Kick-off: spot-welding robot, 100 kg

Integrators who build car-body lines keep asking us for a floor-mounted six-axis robot that swings a servo welding gun and can stand close to its neighbours. We will make 400 a year. Integrators will install and repair it themselves, so every line must plug in at the base, and wearing parts must come off on site.

Targets:
- Payload 100 kg at the wrist, with a moment of 650 N·m about the roll and bend axes and 315 N·m about the tool flange's axis. A further 20 kg of valves rides beyond the elbow.
- Reach 2,044 mm from swivel axis to wrist centre.
- Speeds of at least 120, 100 and 140°/s for swivel, shoulder and elbow, and 200, 150 and 280°/s for roll, bend and tool turn.
- Swivel 180° either way, so that no bearing is closed. Roll and tool turn ±190° each, bend ±110°.
- Repeatability ±0.1 mm.
- Base within 650 × 800 mm, without mating plugs. Mass up to 900 kg, for the customers' lifting gear.
- Mechanical stops behind the swivel's limits must catch the loaded, stretched arm from full speed with the drive off.

The tool bolts to six M10 threads on a 125 mm circle, after ISO 9409-1-125-6-M10. The gun needs 55 A of lasting welding current, its own motor and signal lines, and six 8 mm water hoses. Forward of the elbow, none of these may hang in a loop that a car body can catch. A separate cabinet supplies the motors with three-phase 200 V. Expect weld spatter, splashed water and work at full load through every shift.

We have machining, gear hobbing, grinding, sheet metal, welding, coating and assembly in house. Our suppliers cover forging, extrusion, iron, steel and aluminium founding, plastics and rubber moulding, heat treatment, electronics, cable sets and standard drives.

**Design reasoning**

**What the shoulder has to hold**

I start with the arm stretched level. With a 900 mm lower arm, an elbow offset of 330 mm and a 750 mm forearm, the wrist centre lies 900 + √(330² + 750²) = 1,719 mm from the shoulder. Setting the shoulder 325 mm ahead of the swivel axis gives the 2,044 mm. The payload asks 100 × 9.81 × 1.719 = 1,690 N·m, and its own moment adds 650. The links and the 20 kg of valves bring the total to about 5,770 N·m.

A balancer could carry half of that, but 3,000 N·m on a 150 mm lever is 20 kN, in a cylinder just where the arm leans back. I let the drive hold it all. A 7.5 kW motor of 48 N·m through 171 to 1 gives 48 × 171 × 0.8 = 6,570 N·m, and the reducer is good for 6,200. The 430 N·m left over equals only 25 kg at the wrist centre. So elbow housing, forearm and wrist body are aluminium A356-T6, and only base, turret and lower arm are ductile iron.

The other joints follow the same way. I estimate 2,290 N·m at the elbow against 2,540, and 730 at the roll against 820. The bend holds 650 + 49 kg × 9.81 × 0.143 m = 719 N·m against 784. The tool turn has 490 for its 315. The swivel only accelerates: about 1,670 kg·m² at a peak of 7,800 N·m reaches 136°/s in half a second.

**One cheek, and a cranked arm**

A fork with two cheeks would support the shoulder on both sides, but the near cheek would stand where the cables enter the arm. I use one cheek on the far side. The reducer's two preloaded bearings carry the joint, and the roll axis runs in a plane between them, so a centred payload does not overhang them. The lower arm cranks out to the near side to leave that plane free for the elbow housing.

The arm is a cast tube with 12 mm walls, scooped open at both ends for bolts and cables. Fifteen M16 screws on a 230 mm circle hold it. At 287 N·m each clamps with 287 / (0.2 × 0.016) = 90 kN, so friction carries 15 × 90 × 0.15 × 0.115 = 23 kN·m against a peak of 15.5.

**Getting the gun's lines through**

The gun's bundle is 29 mm thick. Outside the forearm it would need a loop big enough for roll, bend and tool turn together, which is the loop the brief forbids. So swivel, roll and tool turn get hollow reducers, each driven from the side by a spur stage. The roll tube's 52 mm bore takes the gun's bundle and the 13 mm lead of the wrist motors.

Putting the wrist's motors behind the elbow would take their weight off the forearm, but their shafts would have to nest round that bore. I put both ahead of the roll joint instead. A motor weighs 8.6 kg, up to 145 N·m at the shoulder. The bend motor lies across the open forearm, 362 mm from its axis. Gears would need idlers over that distance, so a 20 mm toothed belt spans it and pulls 8 N·m / 0.028 m = 286 N at the motor's rated torque.

The lines bear 250° of twist a metre. Between the hold at the elbow and the rubber clamp in the flange I leave 1,390 mm free, good for about 340°. They slide through a 100 mm acetal eye on the way. Roll and tool turn at their ends together would ask 420°, so the controller limits their sum to 270°. At the swivel both trunks rise on the axis to a mast and twist over a metre or more.

**A full turn and a solid stop**

A fixed post can't allow 180° either way. A 40 mm dog and a 36 mm post at 282 mm radius use up 15°, which leaves ±172°. So the dog pushes a pawl 53 mm either way along a T-slot, and the pawl meets a buffer at 183°. I put the moving energy at 4.7 kJ. The buffer must take that without help from friction. A stroke of 55 mm at 82 kN would take only 4.5, so it is a steel tube 112 mm long that folds 70 mm and takes 5.7. The rail and the base's bulkhead are long enough for that stroke. The buffer lets the arm swing some 14° further and is replaced afterwards.

**Castings, gears and sheet**

At 400 a year the six big housings are sand castings. They need draft, cores that can be held, and milled faces kept to pads and seats. Where the forearm's shell meets its cheek I blend with 8 mm outside and 12 inside, as the bend's whole load turns that corner.

The spur gears are 16MnCr5, hobbed, case-hardened and ground in the bore. Our shop can't finish hardened flanks, so each gear is cut 0.15 mm thin and a mesh has 0.3 mm of backlash. Brackets, boxes and guards are laser-cut sheet, bent where needed.

Motors, cycloidal reducers, bearings, seals, belt and connectors are bought. Each motor has a brake and an absolute encoder; a battery board at the elbow keeps the encoders counting while the cabinet is off.

**Putting it together, and getting back in**

The base takes its stop rail and swivel reducer first, then the turret. Shoulder reducer and motor follow, then the lower arm. The elbow housing arrives with its reducer fitted. The forearm is bolted on from inside, before the parts that would block the way. Bend drive, wrist, tool-turn drive and flange come next, then the harnesses, and the boxes are closed last.

The wrist motors' harness ends at a coupling under the junction box, so it changes alone. Gauge pins through reamed holes zero each axis. Grease goes in on the motor's side of each reducer and leaves beyond it.

**Check against the brief**

- Payload and moments: missed on strength. I estimate 130 MPa in the forearm, where the metal yields at 165, and 230 in the lower arm, where it yields at 310. Margins of 1.27 and 1.35 are too thin: both castings must be thicker, with walls and blends worked out from the metals' fatigue strength. Holding torque is then to be summed again with their weights, as the shoulder is tightest and already at 5,770 of 6,200 N·m. Strain gauges go on the first robot.
- Valves, 20 kg: their place is met, with four M8 threads on the elbow housing; carrying them stays open with the castings' strength and the shoulder's sum.
- Reach: met, 2,044 mm.
- Speeds: met on the motors' top speeds, at 136, 115, 160, 225, 175 and 315°/s. The elbow's motor is closest to its limit, at 3,440 of 3,500 rpm. Lifting the stretched load at 115°/s takes 5,770 × 2.0 / 0.8 = 14.4 kW in bursts from a 7.5 kW motor, which is to be tested.
- Ranges: met singly, at ±180° swivel, ±210° roll and tool turn, and ±125° bend. Roll and tool turn can't both stand at their ends. 190° on both needs 380 / 250 = 1.52 m of free line; will the buyer accept a sum of 270°?
- Repeatability: to be tested. On reversal the swivel's gears lose 0.3 / 117.5 / 35.6 × 2,044 = 0.15 mm at full reach, so critical points should be approached from one side.
- Base: met, 544 × 720 mm. How close a neighbour may stand isn't shown: the space that the shoulder's motor and the cable loops sweep must be worked out.
- Mass: met. I rate it at 800 kg: my sum of the links is about 774, the harnesses add 11, and 15 are left for the grease. Thicker castings must fit into the 900 − 800 = 100 kg that remain, and the rating must rise with them to the weighed mass.
- Swivel stop: to be tested. Without friction the buffer has 5.7 − 4.7 = 1.0 kJ in reserve, but only with the drive off. The test must also show that so long a tube folds straight.
- Tool face: met, with six M10 threads, two 10 mm dowels and the 80 mm centring recess. In a flange of 22 mm the clamp on the gun's lines would fill that recess to within 1 mm of the face. The flange is therefore 30 mm thick and leaves 9 mm clear for a tool's spigot, which must be open in the middle. This costs about 1 kg, and 3 N·m at the bend.
- 200 V supply: met.
- Gun lines: the route and the six hoses are met, and the 55 A runs in 16 mm² wires through 70 A contacts; how the slack behaves at the bend is to be tested.
- Plugging in: met; power, signals, gun supply and water all join at the back of the base.
- Site repair: to be tested, as the loops at shoulder and elbow belong to harnesses that start at the base. The elbow's loops wear, and each takes its whole harness with it. The harnesses go in after the housings, so they should come out past them; a change on the first robot must show that integrators can do it.
- Spatter, water and full duty: to be tested. Before that, the motors' heat and the reducers' life must be worked out over a welding cycle.

The main weak spots are two. The elbow's lower end has no mechanical stop, and that need is missed; only the controller keeps the folded wrist off the turret. The wrist's motor guard turns up to 202 mm off the roll axis and the shoulder's reducer has a radius of 190, so even with a straight wrist the two can meet from about −70° on, counted from the drawn pose. The controller's range therefore ends at −65°. A buffered stop must stand between these angles: its place on lower arm and elbow housing, the energy it takes and the castings' strength there have to be worked out. A bent wrist and its tool will still depend on the controller. The sleeved loops at the elbow flex on radii of about 35 and 44 mm where I would like 70, so they will wear. Longer loops or moved clamps must widen them, and their flexing life has to be tested. The loops at the shoulder and the gun's lines at swivel and bend also flex tighter than I would like, by less, and need the same.

The model that follows has neither the thicker castings nor the elbow's lower stop. These two, the wider loops, the shoulder's new sum, the other sums still to be done, the test of the swivel's stop and the remaining tests, the trial change of the harnesses, the weighed mass and the buyer's answer on the 270° hold up its release.

design.py (build123d, millimetres) builds the pieces and their assembly, and ends with product, the parts list, where each made piece names the folder of its shop programs. Its other words: bodies: what moves as one, the first standing still; joins: how the copies of a body hold; joints: a tree, each at 0 in the pose drawn; stops: copies that meet at the end of a range; couples: gears, screws, belts and cables; followers: pushed along until they touch; order: each copy with the way it comes from, and how far; show: about six seconds of the product at work; stands: false if it is held, hung or bolted down; mounted: what a wall, door or bench holds; pushed: stays until it is moved on; yearly: how many are made in a year; spec: the ratings, loads, sizes and flows of such a product; drives: what moves each axis; tools: tool points with their payload; harnesses: wires and cables with their ends, holds and runs, cut to length. Part 1 of 4:

FILE: design.py
"""Six-axis hollow-arm spot-welding robot: 100 kg payload, 2,044 mm reach."""

import math
from bisect import bisect
from functools import cache
from itertools import accumulate
from typing import NamedTuple

from build123d import *


# ---------------------------------------------------------------- axes
SHOULDER_OUT, SHOULDER_HEIGHT = 325, 450
ARM_LENGTH, ELBOW_OFFSET, FOREARM_LENGTH, WRIST_LENGTH = 900, 330, 750, 308
LEAN = 16

UP, DOWN, NEAR, FAR, AHEAD, BACK = (0, 0, 1), (0, 0, -1), (0, -1, 0), (0, 1, 0), (-1, 0, 0), (1, 0, 0)
FLOOR = Location()
ARM = Pos(-SHOULDER_OUT, 0, SHOULDER_HEIGHT) * Rot(0, LEAN, 0)
ELBOW = Pos((ARM * Pos(0, 0, ARM_LENGTH)).position)
WRIST = ELBOW * Pos(-FOREARM_LENGTH, 0, ELBOW_OFFSET)

PITCH = {3: 0.5, 4: 0.7, 5: 0.8, 6: 1, 8: 1.25, 10: 1.5, 12: 1.75, 16: 2}
CLEARANCE = {3: 3.4, 4: 4.5, 5: 5.5, 6: 6.6, 8: 9, 10: 11, 12: 14, 16: 17.5, 20: 22}
SCREW_HEAD = {3: (5.5, 2.5), 4: (7, 3), 5: (8.5, 4), 6: (10, 5), 8: (13, 6), 10: (16, 8), 12: (18, 10), 16: (24, 14)}  # ISO 4762: head, key
DRAFT, LEAD_IN = 1.5, 0.8
QUENCH_RADIUS = 0.5
FIT, WIDE_FIT, SEAL_PRESS = 0.04, 0.06, 0.3  # play that comes off small spigots and off the reducers'; what a lip seal is squeezed by
WASHER = (10.5, 20, 2)  # ISO 7089, hardened, under each head that bears on cast aluminium
PIN_D, PIN_LENGTH = 8, 20  # ISO 8734 dowels, and the H7 holes for them and for the gauge pin that zeroes an axis
# A reducer's pilot centres it; its dowel enters a slot that points at the axis, and so only clocks it
PIN_SLOT, PIN_SLOT_DEPTH = (PIN_D + 1.5, PIN_D + FIT), PIN_LENGTH / 2 + 1


def level(z, x=0, y=0):
    """A face that looks up."""
    return Plane((x, y, z), (1, 0, 0), (0, 0, 1))


def side(y, x=0, z=0):
    """A face that looks to the near side."""
    return Plane((x, y, z), (1, 0, 0), (0, -1, 0))


def front(x, y=0, z=0):
    """A face that looks toward the tool."""
    return Plane((x, y, z), (0, -1, 0), (-1, 0, 0))


def behind(plane, depth=0):
    """The face that looks the other way, so far behind this one."""
    return Plane(plane.origin - plane.z_dir * depth, plane.x_dir, -plane.z_dir)


def on(plane, x=0, y=0, z=0, angle=0):
    return Plane(plane.location * Pos(x, y, z) * Rot(0, 0, angle))


def polar(radius, angle):
    return radius * math.cos(math.radians(angle)), radius * math.sin(math.radians(angle))


def radial(plane, radius, angle, z):
    """A face that looks away from that plane's axis."""
    turned = on(plane, *polar(radius, angle), z, angle)
    return Plane(turned.origin, turned.y_dir, turned.x_dir)


def ring(circle, count, first=0):
    return [polar(circle / 2, first + 360 * k / count) for k in range(count)]


def groups(circle, count, step, first):
    """Three groups of bolts, one over each post of a reducer's carrier."""
    return [polar(circle / 2, first + 120 * g + step * (k - (count - 1) / 2)) for g in range(3) for k in range(count)]


def grid(xs, ys):
    return [(x, y) for x in xs for y in ys]


class Screws(NamedTuple):
    plane: Plane  # the joint face, looking toward the heads
    points: list
    size: int
    grip: float
    length: int
    washer: float = 0

    @property
    def thread(self):
        return self.length - self.grip - self.washer + 2 * PITCH[self.size]

    @property
    def drilled(self):
        return self.thread + 3 * PITCH[self.size]


class Seat(NamedTuple):
    plane: Plane  # the mouth, looking out of the metal
    steps: list  # (diameter, depth), from the mouth inward

    @property
    def stages(self):
        """(diameter, top, depth, lead-in); a narrow shoulder has no lead-in."""
        return [(d, top, depth, LEAD_IN * (wide - d >= 12)) for (wide, top), (d, depth) in zip([(math.inf, 0)] + self.steps, self.steps)]


class Spots(NamedTuple):
    plane: Plane  # the floor of a spot face or counterbore
    points: list
    d: float
    height: float


def spots(screws, d, height):
    return Spots(screws.plane.offset(screws.grip), screws.points, d, height)


class Hole(NamedTuple):
    plane: Plane  # the mouth, looking out of the metal
    depth: float


class Clip(NamedTuple):
    plane: Plane  # on the face under the bundle, which runs along its y
    d: float
    screw_length: int = 8
    insert: float = 0  # the bundle that a rubber insert in the clip grips

    @property
    def screws(self):
        return Screws(self.plane, [(self.d / 2 + CLIP_REACH, 0)], 5, CLIP_BAND, self.screw_length)

    @property
    def eye(self):
        return Plane(self.plane.location * side(0, 0, self.d / 2 + CLIP_BAND).location)


class Motor(NamedTuple):
    square: float
    flange: float
    body: float
    brake: tuple  # diameter, end
    encoder: tuple
    spigot: float
    circle: float
    screw: int
    shaft: tuple  # diameter, length
    key: tuple  # width, height over the shaft
    sockets: tuple  # behind the flange: power, encoder


class Reducer(NamedTuple):
    d: float
    flange: float
    body: float
    spigot: float
    nose: float
    carrier: float
    height: float
    bore: float
    case_screws: Screws
    output_screws: Screws
    case_dowel: tuple
    output_dowel: tuple
    drains: tuple = ()  # grease ports in the carrier's face
    vent: float = 0  # the angle of a grease port in the case's rim


class Hub(NamedTuple):
    tube: float
    bearing: tuple  # on the tube: outside diameter, width
    pilot_bearing: tuple  # in the reducer's carrier: bore, outside diameter, width
    seal: tuple
    pilot: float
    flange: float
    width: float
    screws: Screws


class Gear(NamedTuple):
    module: float
    teeth: int

    @property
    def tip(self):
        return self.module * (self.teeth + 2)


def centres(a, b):
    return a.module * (a.teeth + b.teeth) / 2


# ---------------------------------------------------------------- drives
MAIN_MOTOR = Motor(176, 20, 150, (125, 200), (110, 240), 114.3, 200, 12, (35, 79), (10, 3), (125, 220))
SHOULDER_MOTOR = MAIN_MOTOR._replace(body=185, brake=(125, 230), encoder=(110, 262), sockets=(160, 246))
WRIST_MOTOR = Motor(100, 10, 160, (94, 205), (84, 240), 95, 115, 8, (19, 45), (6, 2.5), (182, 223))
MOTOR_SPIGOT, MOTOR_RING_AT, SHAFT_SHOULDER, SOCKET_HEIGHT = 5, 2.3, 6, 16

REDUCER_1 = Reducer(470, 47, 392, 22, 94, 340, 110, 118, Screws(level(0), ring(432, 16, 11.25), 16, 47, 75),
                    Screws(level(110), [polar(152, a) for a in (110, 130, *range(200, 380, 19))], 16, 30, 55), polar(216, 90), polar(152, 165))
REDUCER_2 = Reducer(380, 34, 326, 55, 48, 290, 62, 56, Screws(level(0), ring(354, 20, 9), 12, 34, 55), Screws(level(62), groups(230, 5, 17, 30), 16, 24, 50),
                    polar(177, 90), polar(115, 90), drains=(polar(88, 280),))
REDUCER_3 = Reducer(285, 28, 240, 35, 44, 205, 75, 56, Screws(level(0), ring(264, 16, 11.25), 10, 28, 50), Screws(level(75), groups(168, 5, 17, 90), 12, 22, 45),
                    polar(128, 67.5), polar(84, 270), drains=(polar(58, 30), polar(58, 150)))
REDUCER_4 = Reducer(268, 47, 226, 10, 54, 180, 66, 72, Screws(level(0), ring(248, 12, 15), 8, 47, 65), Screws(level(66), ring(150, 12), 10, 31, 50, WASHER[2]),
                    polar(124, 0), polar(75, 105), vent=150)
REDUCER_5 = Reducer(222, 30, 190, 18, 44, 150, 50, 32, Screws(level(0), ring(206, 12, 15), 8, 30, 50), Screws(level(50), groups(116, 3, 26, 0), 10, 26, 45, WASHER[2]),
                    polar(103, 150), polar(58, 60), drains=(polar(32, 300),))
REDUCER_6 = Reducer(226, 47, 190, 10, 57, 150, 66, 72, Screws(level(0), ring(208, 12, 15), 8, 47, 65),
                    Screws(level(66), [polar(62.5, a + b) for a in (30, 75, 105, 150) for b in (0, 180)], 8, 13, 25), polar(104, 210), polar(62.5, 15), vent=150)
RATIO = {1: 35.61, 2: 171, 3: 129, 4: 36.75, 5: 101, 6: 32.54}
MAIN_BEARING, MAIN_SEAL = (12, 16), 7  # a main bearing's depth and width; the oil seal's width
CORD, MOTOR_CORD, GROOVE_DEEP, GROOVE_WIDE = 2, 1.5, 0.8, 1.4  # O-rings, and their grooves in cords: squeezed by 20%, filled to 70%
SWIVEL_FACE_RING = 262  # it keeps the grease from the carrier's bolt holes
# A hollow reducer's input runs between two opposed ball bearings: a 6820 or 6812 against the tube's shoulder, and a 6824 or 6815 in the carrier
SLEEVE_DEPTH, SLEEVE_GAP, END_PLAY = 30, 1.5, 0.2  # into the carrier; to the carrier all round; between the two bearings

SWIVEL_WHEEL, SWIVEL_PINION = Gear(2.5, 94), Gear(2.5, 26)
WRIST_WHEEL, ROLL_PINION, FLANGE_PINION = Gear(2, 84), Gear(2, 24), Gear(2, 30)
# The flanks can't be ground here, so each gear is hobbed thin: of a mesh's 0.3 mm the quench takes 0.15 and the centres 0.04 at most
BACKLASH = 0.15
SWIVEL_HUB = Hub(100, (125, 13), (120, 150, 16), (120, 12), 136, 170, 24, Screws(level(0), ring(154, 6), 6, 12, 20))
WRIST_HUB = Hub(60, (78, 10), (75, 95, 10), (80, 8), 88, 112, 18, Screws(level(0), ring(101, 6), 5, 9, 16))
SWIVEL_WHEEL_AT, WRIST_WHEEL_AT = 120, 33  # from the reducer's mounting face
GEAR_ROOM, GEAR_WALL, GEAR_MOTOR_AT, GEAR_MOTOR_ANGLE = (184, 55), 74, 85, -30
TUBE_SEAT, TUBE_PRESS, TUBE_COLLAR, TUBE_BORE = 62, 0.08, 67, 52
SWIVEL_TUBE_LENGTH, SWIVEL_TUBE_BORE, SWIVEL_TUBE_SEAT, SWIVEL_TUBE_FLANGE = 210, 88, 107, (112, 6)
SEAL_LEAD = {30: (2.5, 3), 60: (4, 4), 100: (5.5, 7)}  # ISO 6194-1: by shaft, what its lead-in takes off the diameter, and over what length
BELT_PITCH, BELT_TEETH, BELT_WIDTH, PULLEY_TEETH, BELT_CENTRES, BELT_ANGLE, BELT_Y = 8, 117, 20, (30, 22), 362, -14, 171
BELT_BACK, BELT_TOOTH = 1.9, 4.05  # from the pitch line
TENSIONER_AT, TENSIONER_ROLLER, TENSIONER_HUB, TENSIONER_THROW = (290, 36.5), (50, 22), 32, 7

# the mounting faces of the reducers, each in its housing's frame
AXIS_1 = level(128)
AXIS_2 = side(22, -SHOULDER_OUT, SHOULDER_HEIGHT)
AXIS_3 = side(-115)
AXIS_4 = front(-70, 0, ELBOW_OFFSET)
AXIS_5 = side(118)
AXIS_6 = front(-212)
ARM_AXIS_2, ARM_AXIS_3 = side(AXIS_2.origin.Y), side(AXIS_3.origin.Y, 0, ARM_LENGTH)
FOREARM_AXIS_4 = front(FOREARM_LENGTH + AXIS_4.origin.X)

SWIVEL_MOTOR_ANGLE = 60
MOTOR_1 = behind(on(level(338), *polar(centres(SWIVEL_WHEEL, SWIVEL_PINION), SWIVEL_MOTOR_ANGLE), angle=SWIVEL_MOTOR_ANGLE + 90))
SHOULDER_ROOM, SHOULDER_WALL, ELBOW_ROOM, ELBOW_WALL = 57, 31, 37, 33  # the motors' screw holes end blind, with the drill's point, in the wall of the grease room
MOTOR_5_SUNK = 8
MOTOR_2 = on(AXIS_2, z=-SHOULDER_ROOM - SHOULDER_WALL, angle=45)
MOTOR_3 = on(AXIS_3, z=-ELBOW_ROOM - ELBOW_WALL)
MOTOR_4 = on(AXIS_4, *polar(centres(WRIST_WHEEL, ROLL_PINION), GEAR_MOTOR_ANGLE), -GEAR_MOTOR_AT, 180)
MOTOR_5 = behind(on(AXIS_5, *polar(BELT_CENTRES, BELT_ANGLE), angle=90), MOTOR_5_SUNK)
MOTOR_6 = on(AXIS_6, *polar(centres(WRIST_WHEEL, FLANGE_PINION), GEAR_MOTOR_ANGLE), -GEAR_MOTOR_AT, 90)
WHEEL_1 = on(AXIS_1, z=SWIVEL_WHEEL_AT, angle=SWIVEL_MOTOR_ANGLE)
WHEEL_4 = behind(on(AXIS_4, angle=GEAR_MOTOR_ANGLE), WRIST_WHEEL_AT)
WHEEL_6 = behind(on(AXIS_6, angle=GEAR_MOTOR_ANGLE), WRIST_WHEEL_AT)
BELT = on(side(BELT_Y), angle=BELT_ANGLE)


def meshed(motor, wheel, pinion):
    """A motor's shaft, turned so that a gap of its pinion meets the wheel's first tooth."""
    return on(Plane(motor.origin, wheel.x_dir, motor.z_dir), angle=180 / pinion.teeth)


SHAFT_1, SHAFT_4, SHAFT_6 = meshed(MOTOR_1, WHEEL_1, SWIVEL_PINION), meshed(MOTOR_4, WHEEL_4, ROLL_PINION), meshed(MOTOR_6, WHEEL_6, FLANGE_PINION)


def at(plane, screws):
    """A unit's screws, where the unit stands."""
    return screws._replace(plane=Plane(plane.location * screws.plane.location))


def motor_screws(plane, motor, engaged=15):
    return Screws(behind(plane), ring(motor.circle, 4, 45), motor.screw, motor.flange, motor.flange + engaged)


def dowels(reducer, case, carrier=None):
    """The slots for the two dowels that clock a reducer: under its case and on its carrier."""
    outward = lambda plane, x, y, z: on(plane, x, y, z, math.degrees(math.atan2(y, x)))
    return Hole(outward(case, *reducer.case_dowel, 0), PIN_SLOT_DEPTH), Hole(behind(outward(carrier or case, *reducer.output_dowel, reducer.height)), PIN_SLOT_DEPTH)


class Socket(NamedTuple):
    flange: tuple
    holes: tuple
    cut: tuple


SOCKET_16, SOCKET_32, SOCKET_THICK = Socket((113, 43), (103, 32), (86, 35)), Socket((124, 90), (110, 65), (86, 72)), 4  # bulkhead housings of sizes 16 B and 32 B, EN 175301-801


def socket_screws(plane, socket):
    return Screws(plane, grid(*((-span / 2, span / 2) for span in socket.holes)), 4, SOCKET_THICK, 8)


MOTOR_1_SCREWS, MOTOR_2_SCREWS, MOTOR_3_SCREWS = motor_screws(MOTOR_1, MAIN_MOTOR), motor_screws(MOTOR_2, SHOULDER_MOTOR), motor_screws(MOTOR_3, MAIN_MOTOR, 20)
MOTOR_4_SCREWS, MOTOR_5_SCREWS, MOTOR_6_SCREWS = (motor_screws(p, WRIST_MOTOR) for p in (MOTOR_4, MOTOR_5, MOTOR_6))
CASE_1, OUTPUT_1 = at(AXIS_1, REDUCER_1.case_screws), at(AXIS_1, REDUCER_1.output_screws)
CASE_2, OUTPUT_2 = at(AXIS_2, REDUCER_2.case_screws), at(ARM_AXIS_2, REDUCER_2.output_screws)
CASE_3, OUTPUT_3 = at(AXIS_3, REDUCER_3.case_screws), at(ARM_AXIS_3, REDUCER_3.output_screws)
CASE_4, OUTPUT_4 = at(AXIS_4, REDUCER_4.case_screws), at(FOREARM_AXIS_4, REDUCER_4.output_screws)
CASE_5, OUTPUT_5 = at(AXIS_5, REDUCER_5.case_screws), at(AXIS_5, REDUCER_5.output_screws)
CASE_6, OUTPUT_6 = at(AXIS_6, REDUCER_6.case_screws), at(AXIS_6, REDUCER_6.output_screws)
CASE_DOWEL_1, OUTPUT_DOWEL_1 = dowels(REDUCER_1, AXIS_1)
CASE_DOWEL_2, OUTPUT_DOWEL_2 = dowels(REDUCER_2, AXIS_2, ARM_AXIS_2)
CASE_DOWEL_3, OUTPUT_DOWEL_3 = dowels(REDUCER_3, AXIS_3, ARM_AXIS_3)
CASE_DOWEL_4, OUTPUT_DOWEL_4 = dowels(REDUCER_4, AXIS_4, FOREARM_AXIS_4)
CASE_DOWEL_5, OUTPUT_DOWEL_5 = dowels(REDUCER_5, AXIS_5)
CASE_DOWEL_6, OUTPUT_DOWEL_6 = dowels(REDUCER_6, AXIS_6)
WHEEL_1_SCREWS, WHEEL_4_SCREWS, WHEEL_6_SCREWS = at(WHEEL_1, SWIVEL_HUB.screws), at(WHEEL_4, WRIST_HUB.screws), at(WHEEL_6, WRIST_HUB.screws)
MAIN_PLATE, WRIST_PLATE, PLATE_THICK = 44, 27, 3  # the plates that hold pinions and pulley on their shafts
MAIN_END = Screws(level(MAIN_MOTOR.shaft[1]), [(0, 0)], 8, 1 + PLATE_THICK, 20)
WRIST_END = Screws(level(WRIST_MOTOR.shaft[1]), [(0, 0)], 6, 1 + PLATE_THICK, 16)
INPUT_END, BEND_SEAL, BEND_BEARING, PILOT_BEARING = 36, (30, 47, 7), (25, 42, 9), (15, 32, 9)  # the belt pulls on a shaft that runs in a 6905 and a 6002
INPUT_5_OUT, INPUT_SHOULDER = 10, 27
INPUT_5 = behind(AXIS_5, INPUT_5_OUT)
END_1, END_4, END_5, END_6, END_INPUT_5 = at(SHAFT_1, MAIN_END), at(SHAFT_4, WRIST_END), at(MOTOR_5, WRIST_END), at(SHAFT_6, WRIST_END), at(INPUT_5, WRIST_END)

CLIP_BAND, CLIP_WIDTH, CLIP_REACH = 3, 17, 10
TOOL_D, TRUNK_D, LIMB_D, WELD_D, FEED_D, BRANCH_D, LEAD_D = 29, 28, 20, 17, 15, 13, 9  # the bundles that the clips grip
SLEEVE_D, INSERT_SQUEEZE, INSERT_COLLAR = 47, 1, (50, 2)  # a spatter sleeve ends on a slit rubber insert, which its clip squeezes onto the wires
FOAM, FOAM_GAP, FOAM_SPACER = 3, 2, (4.3, 7)  # the covers' gaskets, and the rings round the screws that they are squeezed down to
CONTACT_WASHER = (4.3, 8, 0.5)  # its teeth go through the powder coat and earth a cover

SWIVEL_RANGE, SHOULDER_RANGE, ELBOW_RANGE = (-180, 180), (-120 - LEAN, 60 - LEAN), (-81 + LEAN, 90 + LEAN)
OVERRUN = 3  # the stops stand so many degrees behind the controller's limits
SWIVEL_STOPS, SHOULDER_STOPS = ((low - OVERRUN, high + OVERRUN) for low, high in (SWIVEL_RANGE, SHOULDER_RANGE))
ELBOW_STOP = ELBOW_RANGE[1] + OVERRUN

# ---------------------------------------------------------------- base
DRUM_FOOT_D, DRUM_TOP_D, BASE_ROOM_D, BASE_ROOM_HEIGHT = 492, 476, 436, 84
FEET_SPAN, FOOT_WIDTH, FOOT_HEIGHT = 690, 190, 35
FLAT_WIDTH, FLATS_SPAN, FLAT_HEIGHT, FLAT_WALL, SIDE_WINDOW = 238, 520, 122, 18, (160, 56)
TAIL_END, TAIL_WIDTH, TAIL_HEIGHT = 426, 430, 14
BULKHEAD_X, BULKHEAD_THICK, BULKHEAD_WIDTH, BULKHEAD_HEIGHT, TUNNEL_WIDTH = 281, 58, 432, 203, 150
ANCHORS = Screws(level(0), [(i * x, j * y) for x, y in ((216, 174), (165, 238)) for i, j in grid((1, -1), (1, -1))], 20, FOOT_HEIGHT - 2, 70)
ANCHOR_SPOTS = spots(ANCHORS, 40, 3)
FOOT_HOLE, FOOT_BLEND = 218, 10
TRANSPORT_HOLES = Screws(level(FOOT_HEIGHT), grid((FOOT_HOLE,), (-FOOT_HOLE, FOOT_HOLE)), 16, 0, FOOT_HEIGHT)
LOCATING_HOLES, LOCATING_D = grid((-FOOT_HOLE,), (-FOOT_HOLE, FOOT_HOLE)), 16  # reamed, for the floor plate's two dowels
DRUM_SPOT = Spots(AXIS_1, [(0, 0)], DRUM_TOP_D + 4, 15)
ZERO_RADIUS, ZERO_ANGLES, ZERO_LUG = 249, (-55, 125), (260, 26, 142)  # lugs for pointer and gauge pin: reach, width, height
ZERO_LUG_HOLES = [Hole(level(ZERO_LUG[2], *polar(ZERO_RADIUS, a)), 16) for a in ZERO_ANGLES]
# The swivel's stop is a pawl in a greased T-slot: the dog pushes it along, and so passes 180 degrees either way before the pawl meets a buffer
# A buffer folds and stops the loaded arm from full speed; it is changed after a crash.
DOG_X, DOG_BAR, DOG_LUG, DOG_NOSE = -250, (50, 140, 15), (18, 88, 50), (-40, 40, 25)  # length inward, width, height
RAIL, RAIL_SIZE = level(102, 272), (45, 310, 40)
RAIL_FLOOR, RAIL_SLOT, PAWL_PLAY = 16, (32, 14), 0.4
RAIL_SCREWS = Screws(RAIL, grid((0,), (-141, -90, 90, 141)), 8, 7, 25)
RAIL_BORES = Spots(level(RAIL_SCREWS.grip), RAIL_SCREWS.points, 15, RAIL_FLOOR - RAIL_SCREWS.grip)
PAWL_THICK, PAWL_WIDTH, PAWL_HEIGHT, PAWL_FOOT, PAWL_HAUNCH = 20, 36, 110, (30, 80, RAIL_SLOT[1] - PAWL_PLAY), (24, 42)
PAWL_BLEND = 10
PAWL_TRAVEL = (RAIL.origin.X + PAWL_THICK / 2) * math.tan(math.radians(OVERRUN)) + DOG_NOSE[1] / 2 / math.cos(math.radians(OVERRUN)) + PAWL_WIDTH / 2
SWIVEL_BUFFER, SWIVEL_BUFFER_WALL, SWIVEL_BUFFER_Z = (32, 112), 2.3, 184
ABUTMENT = PAWL_TRAVEL + PAWL_WIDTH / 2 + SWIVEL_BUFFER[1]
ABUTMENT_HOLES = [Screws(Plane((RAIL.origin.X, hand * ABUTMENT, SWIVEL_BUFFER_Z), UP, (0, -hand, 0)), [(0, 0)], 10, 0, 30) for hand in (-1, 1)]
TROUGH, TROUGH_FLOOR, TROUGH_CORNER = (245, 296, -165, 165), 105, 8  # as cast
RAIL_BED, RAIL_BED_CORNER, BUFFER_BAY, BUFFER_BAY_FLOOR = (246, 295, -164, 164), 10, (246, 297, -ABUTMENT, ABUTMENT), 162  # milled
BASE_SEAT = Seat(AXIS_1, [(REDUCER_1.body, 25), (SWIVEL_HUB.seal[0], 38), (106, 45)])
SIDE_PLATE = (220, 112, 3)
SIDE_FACES = [Plane(Rot(0, 0, a) * Pos(0, -FLATS_SPAN / 2, 0) * Rot(90 - DRAFT, 0, 0) * Pos(0, 59, 0)) for a in (0, 180)]
SIDE_PLATE_HOLES = Screws(level(0), grid((-98, 98), (-44, 44)), 6, SIDE_PLATE[2], 12)
SIDE_SCREWS = [at(face, SIDE_PLATE_HOLES) for face in SIDE_FACES]
SHEET, PLATE, BRACKET = 2, 5, 6
PLATE_BEND, BRACKET_BEND = 10, 14  # inner radii in S355
HOOD_TO, HOOD_WIDTH, HOOD_HEIGHT, HOOD_FOOT, HOOD_THICK = 422, 360, 192, 32, 3
BULKHEAD_BACK, GASKET, GASKET_PRESS = Plane(Pos(BULKHEAD_X + BULKHEAD_THICK / 2, 0, 0) * Rot(0, -DRAFT, 0) * Plane.YZ.location), (10, 4), 1.5  # the hood's edge presses into a sponge strip on this face
HOOD_SCREWS = Screws(level(TAIL_HEIGHT), grid((330, 400), (-198, 198)), 6, HOOD_THICK, 10)
PANEL = behind(front(420))
PANEL_THICK = 4
PANEL_SCREWS = Screws(level(TAIL_HEIGHT), grid((398,), (-160, 0, 160)), 6, PANEL_THICK, 10)
EARTH_HOLE, EARTH_COLLAR = Screws(level(TAIL_HEIGHT, 368, 150), [(0, 0)], 6, 0, 7), 4
BASE_SOCKETS = [(on(PANEL, 0, -138), SOCKET_32), (on(PANEL, -135, -125, angle=90), SOCKET_16), (on(PANEL, 135, -125, angle=90), SOCKET_16)]  # motor power, encoders, welding gun
BASE_SOCKET_SCREWS = [socket_screws(*socket) for socket in BASE_SOCKETS]
UNIONS = [on(PANEL, x, y) for x, y in grid((8, 42, 76), (-46, -76))]  # cooling water, below the power socket
UNION_THREAD, UNION_HOLE, UNION_HEX, UNION_ENDS, UNION_NUT, UNION_GRIP, HOSE_D = (16, 1), 17, 19, (-19, 20), 5, 16, (8, 6)
BASE_CLIPS = [Clip(on(level(TAIL_HEIGHT), 319, 24, angle=90), TRUNK_D, 10), Clip(on(level(TAIL_HEIGHT), 319, -24, angle=-90), TOOL_D, 10)]

# ---------------------------------------------------------------- turret
TABLE_D, TABLE_UNDER, TABLE_TOP, DOME_D, DOME_TOP = 524, 232, 270, 272, 294
CHEEK_THICK, CHEEK_BACK_D, CHEEK_FOOT, CHEEK_RELIEF, CHEEK_BLEND = 60, 340, [(-228, 236), (-72, 236), (-72, 320)], 2, 12
BUTTRESS = [(TABLE_UNDER, [(-332, 62), (-111, 62), (-121, 198), (-177, 198)]), (TABLE_TOP, [(-330, 62), (-112, 62), (-122, 196), (-176, 196)]),  # a box behind the cheek: heights and outlines
            (TABLE_TOP + 14, [(-324, 62), (-116, 62), (-126, 180), (-184, 180)]), (318, [(-321, 62), (-117, 62), (-127, 178), (-184, 178)])]
BUTTRESS_RIB = [(310, [(-156, 62), (-121, 62), (-130, 174), (-159, 174)]), (450, [(-153, 62), (-128, 62), (-132, 100), (-154, 100)])]
BUTTRESS_POCKET = [(-256, 86), (-160, 86), (-164, 164)]
CHEEK_TIE, CHEEK_TIE_TOP = [(-80, 40), (-50, 40), (-4, 82), (-38, 112), (-88, 80)], 330  # from the cheek's heel to the motor's boss
TIE_BLEND, TIE_BLEND_X, TIE_RISE = 30, -73, 18  # the tie's top sweeps up into the cheek's back
# Two buffers on a lug behind the lower arm meet two lugs of the cheek
SHOULDER_BUFFER, STRIKER_AT, STRIKER = (40, 25), 213, (194, 236, 60, 18)  # the arm's lug: from, to, width, far face
STOP_LUG, STOP_LUG_HEEL = [(150, 0), (232, 0), (180, 84), (120, 52)], [(150, 0), (178, 0), (144, 62), (120, 52)]  # it runs out toward the cheek's back
STOP_LUG_NEAR, STOP_LUG_THICK, STOP_LUG_INSIDE = -24, 20, 392
STOP_LUGS = [(on(AXIS_2, angle=90 - LEAN - stop), *([(x, hand * (y + STRIKER[2] / 2 + SHOULDER_BUFFER[1])) for x, y in points] for points in (STOP_LUG, STOP_LUG_HEEL)))
             for stop, hand in zip(SHOULDER_STOPS, (1, -1))]
ZERO_EAR, ZERO_EAR_SIZE = on(AXIS_2, *polar(STRIKER_AT, 90 - LEAN), -CHEEK_RELIEF, 90 - LEAN), (32, 24)
ZERO_EAR_HOLE = Hole(ZERO_EAR, ZERO_EAR_SIZE[1] + 1)
MOTOR_BOSS = 190
EYE_X, EYE_Y, EYE_WIDTH, EYE_Z = 118, 244, 44, 251
EYE_HOLES = [Screws(Plane(Rot(0, 0, a) * side(-EYE_Y, 0, EYE_Z).location), grid((-EYE_X, EYE_X), (0,)), 16, 0, 22) for a in (0, 180)]
TURRET_SEAT = Seat(behind(level(TABLE_UNDER)), [(REDUCER_1.carrier, 6), (246, 44), (SWIVEL_TUBE_SEAT, 63)])
TURRET_SPOTS = spots(OUTPUT_1, 27, 5)
MOTOR_1_SEAT = Seat(behind(MOTOR_1), [(MAIN_MOTOR.spigot, 7), (76, 95)])  # its floor stays whole over the reducer's face ring
SHOULDER_SEAT = Seat(AXIS_2, [(REDUCER_2.body, SHOULDER_ROOM)])
MOTOR_2_SEAT = Seat(behind(MOTOR_2), [(SHOULDER_MOTOR.spigot, 7), (76, SHOULDER_WALL + 1)])
SHOULDER_SPOT = Spots(AXIS_2, [(0, 0)], REDUCER_2.d + 2, 14)
LINER_BORE, LINER_FLANGE, LINER_PLAY = 80, 4, 0.2  # the trunks roll on plastic in the swivel tube
CLEAT_SCREWS = Screws(level(DOME_TOP - 1), [polar(62, a) for a in (205, 335)], 5, 14, 20)  # they hold the flanges of swivel tube and liner down
CLEAT_SPOTS = Spots(CLEAT_SCREWS.plane, CLEAT_SCREWS.points, 16, 3)
DOG_SCREWS = Screws(behind(level(TABLE_UNDER)), grid((-217,), (-54, -18, 18, 54)), 16, DOG_BAR[2], 35)
ZERO_PIN, ZERO_PIN_AT = (20, 14, 86), polar(ZERO_RADIUS, ZERO_ANGLES[0])
TABLE_ZERO_HOLE = Hole(behind(level(TABLE_UNDER, *polar(ZERO_RADIUS, ZERO_ANGLES[1]))), TABLE_TOP - TABLE_UNDER + 1)
ZERO_PIN_HOLE = Screws(behind(level(TABLE_UNDER, *ZERO_PIN_AT)), [(0, 0)], 10, 0, 16)
STAND = side(26)
STAND_OUTLINE = [(166, 290), (250, 290), (250, 390), (205, 518), (166, 518)]
STAND_SCREWS = Screws(level(TABLE_TOP), grid((188, 232), (63,)), 8, BRACKET, 20)
MAST_OUTLINE = [(238, 396, 28), (232, 545, 22), (136, 704, 26), (108, 618, 18)]
MAST_WINDOWS = [[(170, 574, 13), (146, 616, 14)], [(212, 478, 11), (196, 526, 14)]]
MAST_SCREWS = Screws(STAND.offset(-BRACKET), [(236, 394), (223, 434)], 6, BRACKET, 12)
STAND_CLIP = Clip(on(STAND, 212, 400, angle=200), SLEEVE_D, insert=TOOL_D)
# Both trunks rise along the swivel's axis and are first held at the top of the mast, so that they twist over more than a metre
MAST_CLIPS = [Clip(on(MAST_SCREWS.plane, 126, 718, angle=-100), SLEEVE_D, insert=TRUNK_D), Clip(on(MAST_SCREWS.plane, 110, 648, angle=-100), SLEEVE_D, insert=TOOL_D),
              Clip(on(MAST_SCREWS.plane, 236, 574, angle=210), SLEEVE_D, insert=LIMB_D), Clip(behind(on(MAST_SCREWS.plane, 180, 626, angle=-90), BRACKET), LIMB_D)]
POST_FACE, POST_FROM, POST_TO, POST_TOP = behind(side(172)), -108, -64, 640  # it holds the shoulder motor's leads
POST_SCREWS = Screws(level(TABLE_TOP), grid((-97, -75), (203,)), 8, BRACKET, 20)
POST_CLIP = Clip(on(POST_FACE, (POST_FROM + POST_TO) / 2, 15 - POST_TOP, angle=90), FEED_D)
LOOP_FACE, LOOP_FROM, LOOP_TO, LOOP_TOP = side(-174), 68, 122, 452
LOOP_SCREWS = Screws(level(TABLE_TOP), grid((81, 107), (-205,)), 8, BRACKET, 20)
LOOP_CLIPS = [Clip(on(LOOP_FACE, 95, z, angle=90), SLEEVE_D, insert=d) for z, d in ((406, LIMB_D), (333, TOOL_D))]

# ---------------------------------------------------------------- lower arm: rows of (along, near face, far face, half width, fullness)
ARM_ROWS = [(0, -178, -30, 175, 5), (70, -180, -30, 166, 5), (160, -188, -31, 149, 4.6), (255, -207, -46, 134, 4.2), (400, -250, -96, 116, 4), (540, -296, -156, 103, 4),
            (640, -320, -165, 100, 4), (730, -328, -165, 108, 4.2), (820, -328, -165, 124, 4.6), (900, -328, -165, 133, 5)]
ARM_WALL = 12
LOWER_HUB, UPPER_HUB = (356, 354, -28, -77), (300, 272, -163, -238)  # diameters and faces, inner and outer
LOWER_DISH, UPPER_DISH, DISH_WAY = (300, -66), (228, -214), (120, 200)
LOWER_SCOOP, LOWER_ARCH = [(-76, 12), (-108, 76), (-156, 128), (-235, 172)], (108, 108, -130)  # arch: centre, radius, floor
UPPER_SCOOP, UPPER_ARCH = [(-237, 888), (-260, 820), (-300, 764), (-375, 716)], (782, 82, -280)
HUB_BLENDS = [((354, -74), (490, -48)), ((280, -208), (380, -174))]  # each hub runs out into the far wall: diameter and face, from and to
ARM_LUG, ARM_LUG_THICK = [(-100, 20), (-152, 72), (-144, 92), (-90, 96)], 26
ARM_LUG_HOLE = Screws(behind(side(UPPER_HUB[2] - 2, -136, ARM_LENGTH + 77)), [(0, 0)], 10, 0, 15)  # for a switch that narrows the elbow's range
STRIKER_HOLES = [Screws(Plane((hand * STRIKER[2] / 2, STRIKER[3] - 23, STRIKER_AT), UP, (hand, 0, 0)), [(0, 0)], 10, 0, 20) for hand in (-1, 1)]
STRIKER_ZERO_HOLE = Hole(behind(side(STRIKER[3], 0, STRIKER_AT)), 14)
HUB_PAD, HUB_PAD_SIZE = on(on(side(UPPER_HUB[3], 0, ARM_LENGTH), angle=LEAN), *REDUCER_3.case_dowel, angle=-LEAN - 13), (46, 16, 3)  # the elbow's gauge pin goes in here
HUB_ZERO_HOLE = Hole(HUB_PAD.offset(HUB_PAD_SIZE[2]), UPPER_HUB[2] - UPPER_HUB[3] + HUB_PAD_SIZE[2] + 1)
HUB_PAD_HOLE = Screws(HUB_ZERO_HOLE.plane, [(HUB_PAD_SIZE[0] - HUB_PAD_SIZE[1], 0)], 8, 0, 12)
DRAIN_WAY = 22  # the holes over the carriers' drain plugs
ARM_DRAINS = [Spots(screws.plane, reducer.drains, DRAIN_WAY, screws.grip + 3) for screws, reducer in ((OUTPUT_2, REDUCER_2), (OUTPUT_3, REDUCER_3))]
ARM_SEAT_2 = Seat(behind(side(LOWER_HUB[2])), [(REDUCER_2.carrier, 12)])
ARM_SEAT_3 = Seat(behind(side(UPPER_HUB[2], 0, ARM_LENGTH)), [(REDUCER_3.carrier, 27)])
ARM_SPOTS = [spots(OUTPUT_2, 28, 3), spots(OUTPUT_3, 22, 3)]
ARC_INSIDE, ARC_OUTSIDE, ARC_SPAN, ARC_THICK = 149, 180, 152, 6
ARC_SCREWS = Screws(side(LOWER_HUB[3]), [polar(164, a) for a in (202, 247, 293, 338)], 6, ARC_THICK, 16)
BRIDGES = [side(LOWER_DISH[1]), on(side(UPPER_DISH[1], 0, ARM_LENGTH), angle=180)]  # the clip bridges inside the arm
BRIDGE_FROM, BRIDGE_STEP, BRIDGE_TO, BRIDGE_RISE, BRIDGE_WIDTH, BRIDGE_THICK = 128, 160, 200, 40, 100, PLATE
BRIDGE_HOLES = Screws(level(0), grid((-16, 16), (139,)), 6, BRIDGE_THICK, 16)
BRIDGE_CLIPS = [Clip(on(level(BRIDGE_RISE), x, 188, angle=a), SLEEVE_D, insert=d) for x, a, d in ((42, 180, LIMB_D), (-42, 0, TOOL_D))]  # their screws lie open in the arches
BRIDGE_SCREWS = [at(p, BRIDGE_HOLES) for p in BRIDGES]
ARM_CLIPS = [at(p, clip) for p in BRIDGES for clip in BRIDGE_CLIPS]

# ---------------------------------------------------------------- elbow housing: rows of (height, near face, far face, back, front, fullness)
NECK_ROWS = [(0, -156, -34, -150, 150, 6), (60, -156, -33, -134, 152, 6), (110, -156, -22, -104, 148, 5.5), (160, -156, 18, -66, 132, 5), (195, -156, 46, -44, 104, 4.5),
             (240, -156, 58, -20, 68, 4), (285, -155, 54, -3, 63, 3.5), (345, -146, 40, -3, 56, 3), (385, -104, 20, -3, 44, 3)]
NECK_BLENDS, NECK_ROOM_BLEND, BARREL_EDGE, BOSS_EDGE = (8, 12), 5, 4, 8  # radii: into barrel and boss, inside the neck, and on the two rims
BOSS_D, BOSS_NEAR, BOSS_FAR, BARREL_D = 312, -158, -30, 272
ROLL_BACK = behind(AXIS_4, GEAR_WALL)
ROLL_PAD = 110
ELBOW_SEAT = Seat(side(BOSS_NEAR), [(290, 43), (REDUCER_3.body, 43 + ELBOW_ROOM)])
MOTOR_3_WELL, NECK_WALL, NECK_ROOM, NECK_WINDOW, NECK_WINDOW_AT = 196, 16, (96, 214), (56, 32), (-16, 170)  # the neck is hollow and open to the far side
NECK_HAUNCH = 16  # the far wall is so much thicker, round its window
NECK_ROOF = [(384, 90), (194, -170)]  # the cone of metal round the roll's seat: diameter, along the axis
MOTOR_3_SEAT = Seat(behind(MOTOR_3), [(MAIN_MOTOR.spigot, 7), (76, ELBOW_WALL + 1)])
ROLL_SEAT = Seat(AXIS_4, [(REDUCER_4.body, 12), GEAR_ROOM, (TUBE_SEAT, GEAR_WALL + 12)])
ROLL_FACE_D, ROLL_BLEND = 272, 12  # the milled face runs out into the neck on a cast radius
MOTOR_4_SEAT = Seat(behind(MOTOR_4), [(WRIST_MOTOR.spigot, 6), (56, 56)])
BUFFER_FACE, BUFFER_POST, BUFFER = behind(front(72, -124, 190)), (52, 84), (50, 42)
FORK_HOLE = Screws(side(-141, -26, 326), [(0, 0)], 10, 0, 18)  # for the transport bracket
FORK_SPOT = spots(FORK_HOLE, 18, 10)  # the drill starts square
BUFFER_HOLE = Screws(BUFFER_FACE, [(0, 0)], 16, 0, 26)
HORN_AT = (ARM.inverse() * ELBOW * Rot(0, ELBOW_STOP, 0) * BUFFER_FACE.offset(BUFFER_POST[1] + BUFFER[1]).location).position  # the buffer lands on a horn behind the lower arm
HORN = Plane(Pos(HORN_AT) * Rot(0, ELBOW_STOP - LEAN - 90, 0))
HORN_ROWS = [(0, [(24, -18), (24, 22), (-16, 22), (-128, -50), (-88, -86)]), (-45, [(24, -18), (24, 22), (-16, 22), (-128, -50), (-88, -86)]),
             (-125, [(-80, -58), (-84, -50), (-92, -44), (-128, -50), (-88, -86)])]
LOAD_PAD, LOAD_PAD_SIZE = behind(side(146, -32, ELBOW_OFFSET)), (64, 124)  # it takes the 20 kg that ride on the forearm
LOAD_HOLES = Screws(LOAD_PAD, grid((-18, 18), (-48, 48)), 8, 0, 16)
GUARD_FROM, GUARD_SPAN, GUARD_WIDTH = 171, 66, 44
GUARD_SCREWS = [Screws(Plane(Rot(0, 90 - a, 0) * Pos(0, BOSS_NEAR + 1 + GUARD_WIDTH / 2, BOSS_D / 2)), [(0, 0)], 4, SHEET, 8) for a in (GUARD_FROM + 12, GUARD_FROM + GUARD_SPAN - 6)]
BOX = Plane(Pos(0, 0, ELBOW_OFFSET) * Rot(45, 0, 0) * Pos(0, 0, 138))
BOX_FROM, BOX_TO, BOX_WIDTH, BOX_HEIGHT, BOX_LIP = -104, 252, 150, 70, 17
BOX_SCREWS = Screws(BOX, grid((42, 220), (-42, 42)), 6, SHEET, 8)
LID_OVERHANG = 4
LID_SCREWS = Screws(BOX.offset(BOX_HEIGHT), grid((-88, 20, 128, 236), (-64, 64)), 4, FOAM_GAP + SHEET, 10, CONTACT_WASHER[2])
BOX_SIDE = Plane(BOX.location * side(-BOX_WIDTH / 2, 118, BOX_HEIGHT / 2).location)
BOX_PLATE, BOX_WINDOW, BOX_WINDOWS = (256, 62), (88, 34), grid((-56, 56), (0,))
BOX_PLATE_HOLES = LID_SCREWS._replace(plane=level(0), points=grid((-116, 0, 116), (-18, 18)))
BOX_PLATE_SCREWS = at(BOX_SIDE, BOX_PLATE_HOLES)
INLET, OUTLET = behind(front(BOX_TO, 0, BOX_HEIGHT / 2)), behind(side(BOX_WIDTH / 2, -46, BOX_HEIGHT / 2))
GROMMET_HOLE, GROMMET_WALL, GROMMET_PRESS = 32, 2, 1.8  # the hole squeezes the rubber onto the cable
COUPLINGS = [on(BOX, 116, 0, SHEET), behind(on(BOX, 180, 10, angle=90), BRACKET)]  # for the gun in the box, for motors 5 and 6 under it
COUPLING_HOLES = Screws(level(0), ring(SOCKET_16.holes[0], 2, 90), 4, SOCKET_THICK, 8)
COUPLING_SCREWS = [at(COUPLINGS[0].offset(-SHEET), COUPLING_HOLES._replace(grip=SOCKET_THICK + SHEET, length=12)), at(COUPLINGS[1], COUPLING_HOLES)]
BOX_EARTH = Screws(on(BOX, 150, -48), [(0, 0)], EARTH_HOLE.size, SHEET, EARTH_HOLE.length)  # it bonds box and carrier
CLINCH_HOLE, CLINCH_SHANK, CLINCH_NUT = 5.4, 1.4, (7.9, 2)  # behind the box's thin sheet
CARRIER_SCREWS = Screws(Plane(BOX.location * behind(front(ROLL_BACK.origin.X)).location), grid((-38, 0, 38), (37,)), 8, BRACKET, 20)
CARRIER_WIDTH, CARRIER_PLATE, CARRIER_END, CARRIER_LEG = 122, 254, 300, (266, 22, 192)
WING_X, WING_WIDTH, WING_OUT, WING_DROP, WING_HEAD = 94, 52, 188, 46, (148, 30)
WING_FACE = Plane(BOX.location * Pos(WING_X, -WING_OUT, -BRACKET / 2) * Rot(45, 0, 0) * Pos(0, -WING_DROP, BRACKET / 2))
LEG_FACE = Plane(BOX.location * side(CARRIER_LEG[1] - BRACKET / 2).location)
CARRIER_CLIPS = [Clip(on(WING_FACE, -30, angle=180), SLEEVE_D, insert=LIMB_D), Clip(on(WING_FACE, 30), SLEEVE_D, insert=TOOL_D),
                 Clip(on(LEG_FACE, 283, -116, angle=90), BRANCH_D), Clip(on(LEG_FACE, 283, -148, angle=-90), TOOL_D), Clip(behind(on(BOX, 58, -24), BRACKET), FEED_D)]
BATTERY_FACE = on(front(ROLL_BACK.origin.X), -170, 186)
BATTERY_BOX, BATTERY_FLANGE, BATTERY_THICK = (114, 96, 50), 18, PLATE
BATTERY_OUTLINE = [(-62, -68), (62, -68), (62, 78), (92, 106), (92, 196), (22, 281), (-28, 281), (-62, 76)]
BATTERY_PLATE_SCREWS = Screws(ROLL_BACK, grid((-108,), (-30, 20)), 6, BATTERY_THICK, 16)
BATTERY_COVER_SCREWS = Screws(BATTERY_FACE, grid((-40, 10), (-58, 58)), 4, FOAM_GAP + SHEET, 10)
BATTERY_ENDS = [Rot(0, 0, a) * front(SHEET - BATTERY_BOX[0] / 2, 0, FOAM_GAP).location for a in (0, 180)]
BOARD_SIZE, BOARD_STANDOFF, BOARD_HOLES = (96, 64, 1.6), 8, grid((-43, 43), (-27, 27))
CELLS, CELL_PEGS, PEG_D = [(-25, 21), (-25, 2)], [(2.75, 6), (49.25, -6)], 2.6
BOARD = on(BATTERY_FACE, 0, 10, BOARD_STANDOFF)
BOARD_SCREWS = Screws(BOARD.offset(-BOARD_STANDOFF), BOARD_HOLES, 3, BOARD_STANDOFF + BOARD_SIZE[2], 14)
GLAND_HOLE, GLAND_PITCH = Screws(behind(on(BATTERY_FACE, 0, -34), BATTERY_THICK), [(0, 0)], 12, 0, 8), 1.5  # the gland seals and grips the battery's wires
GLAND_NUT, GLAND_CAP, GLAND_BORE = (15, 3.5), (16.8, 5.5, 16, 22), 4.8  # across flats, height; diameter, from, to, tip
ARCH_CLIP = Clip(on(BATTERY_FACE, -10, 261, angle=-15), WELD_D)
# A bracket behind the battery plate holds the leads of motors 3 and 4 near their plugs
LEAD_FACE, LEAD_THICK, LEAD_FOOT = behind(side(130)), 4, 44
LEAD_OUTLINE = [(24, 268), (70, 268), (122, 140), (176, 140), (176, 230), (112, 328), (24, 328)]
LEAD_SCREWS = Screws(behind(on(BATTERY_FACE, 14, 112), BATTERY_THICK), grid((0,), (-18, 18)), 6, LEAD_THICK, 10)
LEAD_CLIPS = [Clip(on(LEAD_FACE, 82, -300, angle=180), FEED_D), Clip(on(LEAD_FACE, 158, -160, angle=160), BRANCH_D), Clip(on(LEAD_FACE, 164, -226, angle=100), LEAD_D)]

# ---------------------------------------------------------------- forearm: rows of (along, near face, far face, bottom, top, fullness)
FOREARM_ROWS = [(140, -60, 156, -122, 110, 3), (250, -90, 160, -134, 126, 3), (350, -112, 158, -142, 130, 2.8), (440, -121, 146, -136, 127, 2.4),
                (500, -120, 124, -121, 120, 2.1), (540, -116, 116, -116, 116, 2), (622, -114, 114, -114, 114, 2)]
FOREARM_HEEL = (3, 3, 6, 6, 4.5, 2.6, 2)  # the shell is fuller behind the motor's notch, where the cheek's load enters it
FOREARM_WALL, FOREARM_HAUNCH, ROOT_INSIDE, ROOT_BORE = 11, 10, 580, 104  # the far wall grows by the haunch toward the cheek
SHELL_BLEND, SHELL_ROOM_BLEND = 8, 12  # radii between shell and cheek, outside and inside
WINDOW = [(200, 123), (290, 66), (360, -4), (425, -68), (492, -122), (550, -165)]
CHEEK_CIRCLES = [(0, 0, 117), (425, -90, 70), (385, 0, 82)]  # the cheek runs on past the motor's notch
CHEEK_INSIDE, BELT_FLOOR, COVER_Y, COVER_THICK, CHEEK_RIM, CHEEK_BEVEL = 120, 157, 185, 3, 15, (18, 152)  # the wrist's ring passes the cheek at 5 mm
BEND_PAD_D = 224  # the milled pad under the bend's reducer
MOTOR_5_NOTCH, MOTOR_5_NOTCH_BLEND, MOTOR_5_FACE = 170, 30, 108  # the notch is blended into the cheek
ROOT_SEAT = Seat(behind(front(FOREARM_ROWS[-1][0])), [(REDUCER_4.carrier, 8)])
ROOT_SPOT = Spots(OUTPUT_4.plane.offset(OUTPUT_4.grip), [(0, 0)], 174, 6)  # faced from behind, through the bore
BEND_SEAT = Seat(AXIS_5, [(REDUCER_5.body, 20), (BEND_SEAL[1], 27), (BEND_BEARING[1] - FIT / 2, INPUT_5_OUT + INPUT_SHOULDER), (36, 41)])

MOTOR_5_SEAT = Seat(behind(MOTOR_5), [(WRIST_MOTOR.spigot, 6), (60, 33)])
ZERO_BLOCK, ZERO_BLOCK_WALL, ZERO_BLOCK_SCREWS = (36, 14), 7, ring(22, 2)  # it guides a gauge pin; the wall stands over its hole
ROLL_FLAT, ROLL_FLAT_WIDTH = radial(front(596), 112, 0, 0), 20
ROLL_BLOCK = Screws(ROLL_FLAT, ZERO_BLOCK_SCREWS, 5, REDUCER_4.case_dowel[0] + ROLL_FLAT.origin.Y + ZERO_BLOCK_WALL, 30)
GUIDE_FROM, GUIDE_TO, GUIDE_TOP, GUIDE_BOTTOM, GUIDE_Y, GUIDE_FOOT, GUIDE_THICK, GUIDE_TONGUE = 208, 278, 54, -80, -90, 36, PLATE, (470, -22, 26)
GUIDE_PAD = side(111)  # cast, so that the guide's foot clears the blend
GUIDE_SCREWS, REST_SCREWS = (Screws(face, grid((222, 262), (z + 27,)), 6, GUIDE_THICK, 16) for face, z in ((GUIDE_PAD, GUIDE_TOP), (side(CHEEK_INSIDE), GUIDE_BOTTOM)))
GUIDE_UNDER = behind(level(GUIDE_TOP - GUIDE_THICK / 2))
GUIDE_CLIPS = [Clip(on(GUIDE_UNDER, 458, 18, angle=-90), BRANCH_D), Clip(on(GUIDE_UNDER, 262, 28, angle=90), LEAD_D)]
# The gun's lines slide and turn in a wide plastic eye, so that their twist spreads from elbow to flange and the bend's slack has room
GUIDE_EYE, GUIDE_EYE_BORE, GUIDE_EYE_MOUTH = (120, 120, 20), 100, 6
GUIDE_EYE_SCREWS = Screws(behind(on(GUIDE_UNDER, 266, -42, angle=90)), ring(78, 2), 5, GUIDE_THICK, 20)
TENSIONER = behind(on(BELT, *TENSIONER_AT, BELT_Y - BELT_FLOOR + 2))  # turned about its screw, it takes up 2 mm of belt
TENSIONER_SCREW = Screws(TENSIONER, [(TENSIONER_THROW, 0)], 8, 17, 30)
TENSIONER_SPOT = Spots(TENSIONER, TENSIONER_SCREW.points, TENSIONER_HUB + 2 * TENSIONER_THROW + 2, 3)
BELT_TRACK = [(0, 0, 50), (BELT_CENTRES, 0, 36), (TENSIONER_AT[0] + TENSIONER_THROW, TENSIONER_AT[1], 38)]  # the cheek is solid but for this track round pulleys and roller
COVER_GAP = 2  # inside its milled rim the cheek is left as cast, so far under the cover
COVER_SCREW_COUNT, COVER_SCREW_SHIFT = 14, 0.2  # shifted by a part of their pitch, so that none stands in the narrow rim under the motor's pulley

# ---------------------------------------------------------------- wrist
WEB_ROWS = [(-145, 28, 84, -88, 88, 5), (-110, 28.7, 80, -87, 87, 5), (-70, 29.5, 78, -86, 86, 5), (-30, 30.3, 77, -85, 85, 5), (84, 31, 76, -84, 84, 5)]
WRIST_PARTING, WRIST_RING_D = -145, 230
WRIST_PAD, WRIST_PAD_FRONT, WRIST_PAD_Y = (122, 110), -200, -162
FLANGE_SEAT = Seat(AXIS_6, [(REDUCER_6.body, 12), GEAR_ROOM, (TUBE_SEAT, GEAR_WALL + 8)])
MOTOR_6_SEAT = Seat(behind(MOTOR_6), [(WRIST_MOTOR.spigot, 6), (68, 56)])
WEB_REGISTER, WEB_BLEND = 4, 8
WEB_SEAT = Seat(behind(OUTPUT_5.plane, WEB_REGISTER), [(REDUCER_5.carrier, WEB_REGISTER)])
WEB_SPOTS = [Spots(WEB_SEAT.plane, [(0, 0)], 194, 10), Spots(behind(side(78)), [(0, 0)], 230, 8)]
WEB_BORES = spots(OUTPUT_5, 22, 13)
WEB_DRAIN = Spots(OUTPUT_5.plane, REDUCER_5.drains, 16, 40)
WEB_ZERO_HOLE = Hole(side(WEB_ROWS[0][1], *REDUCER_5.case_dowel), 52)
MOTOR_GUARD = side(WRIST_PAD_Y)
MOTOR_GUARD_THICK = PLATE
MOTOR_GUARD_OUTLINE = [(-166, -114), (62, -114), (92, -88), (92, -8), (-30, -8), (-40, -22), (-166, -22)]
MOTOR_GUARD_SLOT, MOTOR_GUARD_BRIDGE = (-84, -95, 78, 14), (-30, 12, 70, -18)
MOTOR_GUARD_SCREWS = Screws(MOTOR_GUARD, grid((-152,), (-36, -78)), 6, MOTOR_GUARD_THICK, 16)
GUARD_CLIP = Clip(on(behind(level(MOTOR_GUARD_BRIDGE[2] - MOTOR_GUARD_THICK / 2)), -18, 30, angle=90), LEAD_D)
FLANGE_D, FLANGE_THICK, FLANGE_LIP, FLANGE_BORE, FLANGE_RECESS = 168, 30, 6, 52, (80, 25)  # tool face after ISO 9409-1-125-6-M10
# Two half rings in the flange's recess are screwed shut on a slit rubber bush, which grips the gun's lines and turns them with the tool
CLAMP_D, CLAMP_BORE, CLAMP_THICK, CLAMP_LEDGE, BUSH_COLLAR = 78, 40, 12, 23.5, (46, 4)
CLAMP_HALVES = [on(OUTPUT_6.plane, z=FLANGE_THICK - FLANGE_RECESS[1], angle=a) for a in (0, 180)]
CLAMP_HOLES = Screws(level(0), [polar(31, a) for a in (65, 115)], 4, CLAMP_THICK, 16)
CLAMP_SCREWS = at(CLAMP_HALVES[0], CLAMP_HOLES._replace(points=[(hand * x, hand * y) for hand in (1, -1) for x, y in CLAMP_HOLES.points]))
CLAMP_PINCH = Screws(behind(side(0, 0, CLAMP_THICK / 2)), [(29, 0)], 4, 8, 16)
CLAMP_THREAD = at(on(level(0), angle=180), CLAMP_PINCH)
TOOL_HOLES = Screws(level(FLANGE_THICK), ring(125, 6), 10, 0, FLANGE_THICK)
TOOL_DOWELS, DOWEL_D = ring(125, 2, 90), 10
_, FLANGE_DOWEL = dowels(REDUCER_6, level(-REDUCER_6.height))
FLANGE_ZERO_HOLE = Hole(radial(level(0), FLANGE_D / 2, 180, 7), 11)  # with its block on the reducer's case
FLANGE_BLOCK = Screws(on(level(REDUCER_6.flange), -104, angle=90), ZERO_BLOCK_SCREWS, 5, REDUCER_6.height - REDUCER_6.flange + FLANGE_ZERO_HOLE.plane.origin.Z + ZERO_BLOCK_WALL, 45)

# Grease goes in on the motor's side of each reducer, and leaves beyond its discs
PLUG_D, PLUG_LENGTH, PORT_THREAD, VENT_AT = 10, 8, 14, 22
FILL_PORTS = {1: Hole(level(DOME_TOP, *polar(100, 310)), 20), 2: Hole(behind(on(MOTOR_2, 0, 140)), SHOULDER_WALL + 2), 3: Hole(behind(side(BOSS_FAR, 111)), 50),
              4: Hole(on(ROLL_BACK, *polar(70, 160)), 21), 5: Hole(radial(AXIS_5, CHEEK_CIRCLES[0][2], 90, -20), 34), 6: Hole(on(behind(AXIS_6, GEAR_WALL), 0, 75), 21)}
SWIVEL_DRAIN = Hole(radial(level(0), 240, 185, 103), 62)


# ---------------------------------------------------------------- sketches and features that the pieces share
def outline(points, plane=Plane.XY, radius=0):
    face = Face(Wire.make_polygon([(*p, 0) for p in points]))
    face = face if face.normal_at().Z > 0 else Face(Wire.make_polygon([(*p, 0) for p in points[::-1]]))
    return plane * (face.fillet_2d(radius, face.vertices()) if radius else face)


def panel(x0, x1, y0, y1, plane=Plane.XY, radius=0):
    return outline([(x0, y0), (x1, y0), (x1, y1), (x0, y1)], plane, radius)


def square(width, height, plane=Plane.XY, radius=0):
    return panel(-width / 2, width / 2, -height / 2, height / 2, plane, radius)


def wrapped(circles, plane=Plane.XY, inset=0):
    """The outline round circles (x, y, radius), given counter-clockwise; one with a negative radius presses in from outside."""
    circles = [(Vector(x, y), r - inset) for x, y, r in circles]
    pairs = list(zip(circles, circles[1:] + circles[:1]))
    normals = [math.degrees(math.atan2((b - a).Y, (b - a).X) - math.acos((r - s) / (b - a).length)) for (a, r), (b, s) in pairs]
    edges = []
    for ((a, r), (b, s)), before, after in zip(pairs, normals[-1:] + normals, normals):
        edges.append(Edge.make_three_point_arc(*(a + Vector(polar(r, t)) for t in (before, before + (after - before) % math.copysign(360, r) / 2, after))))
        edges.append(Edge.make_line(a + Vector(polar(r, after)), b + Vector(polar(s, after))))
    return plane * Face(Wire(edges))


def oblong(length, d, plane=Plane.XY, inset=0):
    if length == d:
        return plane * Face(Wire.make_circle(d / 2 - inset))
    return wrapped([(hand * (length - d) / 2, 0, d / 2) for hand in (-1, 1)], plane, inset)


def strip(points, thick, plane, radius):
    """The section of a bent sheet round its middle line, with that inner radius."""
    points = [Vector(p) for p in points]
    ways = [(b - a).normalized() for a, b in zip(points, points[1:])]
    turns = list(zip(points, ways[:1] + ways, ways + ways[-1:]))
    edges = [[p + Vector(-(a + b).Y, (a + b).X) * (hand * thick / 2 / (1 + a.dot(b))) for p, a, b in turns] for hand in (-1, 1)]
    face = Face(Wire.make_polygon(edges[0] + edges[1][::-1]))
    for hand, corners in zip((-1, 1), edges):
        for corner, (_, a, b) in zip(corners[1:-1], turns[1:-1]):
            face = face.fillet_2d(radius if a.cross(b).Z * hand > 0 else radius + thick, [face.vertices().sort_by_distance(corner)[0]])
    return plane * face


def fold_x(points, thick, x0, x1, radius=0):
    """Bent sheet with its section (y, z), from x0 to x1."""
    extrude(strip(points, thick, Plane.YZ.offset(x0), radius or thick), x1 - x0, dir=(1, 0, 0))


def fold_y(points, thick, y0, y1, radius=0):
    """Bent sheet with its section (x, z), from y0 to y1."""
    extrude(strip(points, thick, side(y0), radius or thick), y1 - y0, dir=(0, 1, 0))


def turn(profile, plane=Plane.XY, mode=Mode.ADD, arc=360):
    """A round body from its profile of (diameter, height)."""
    revolve(plane * outline([(d / 2, z) for d, z in profile], Plane.XZ), Axis(plane.origin, plane.z_dir), arc, mode=mode)


def sleeve(inside, outside, z0, z1, edge=0):
    if not edge:
        return [(inside, z0), (outside, z0), (outside, z1), (inside, z1)]
    return [(inside, z0), (outside - 2 * edge, z0), (outside, z0 + edge), (outside, z1 - edge), (outside - 2 * edge, z1), (inside, z1)]


def rods(plane, points, d, z0, z1):
    return [Solid.make_cylinder(d / 2, z1 - z0, on(plane, x, y, z0)) for x, y in points]


def holes(plane, points, d, z0, z1):
    add(rods(plane, points, d, z0, z1), mode=Mode.SUBTRACT)
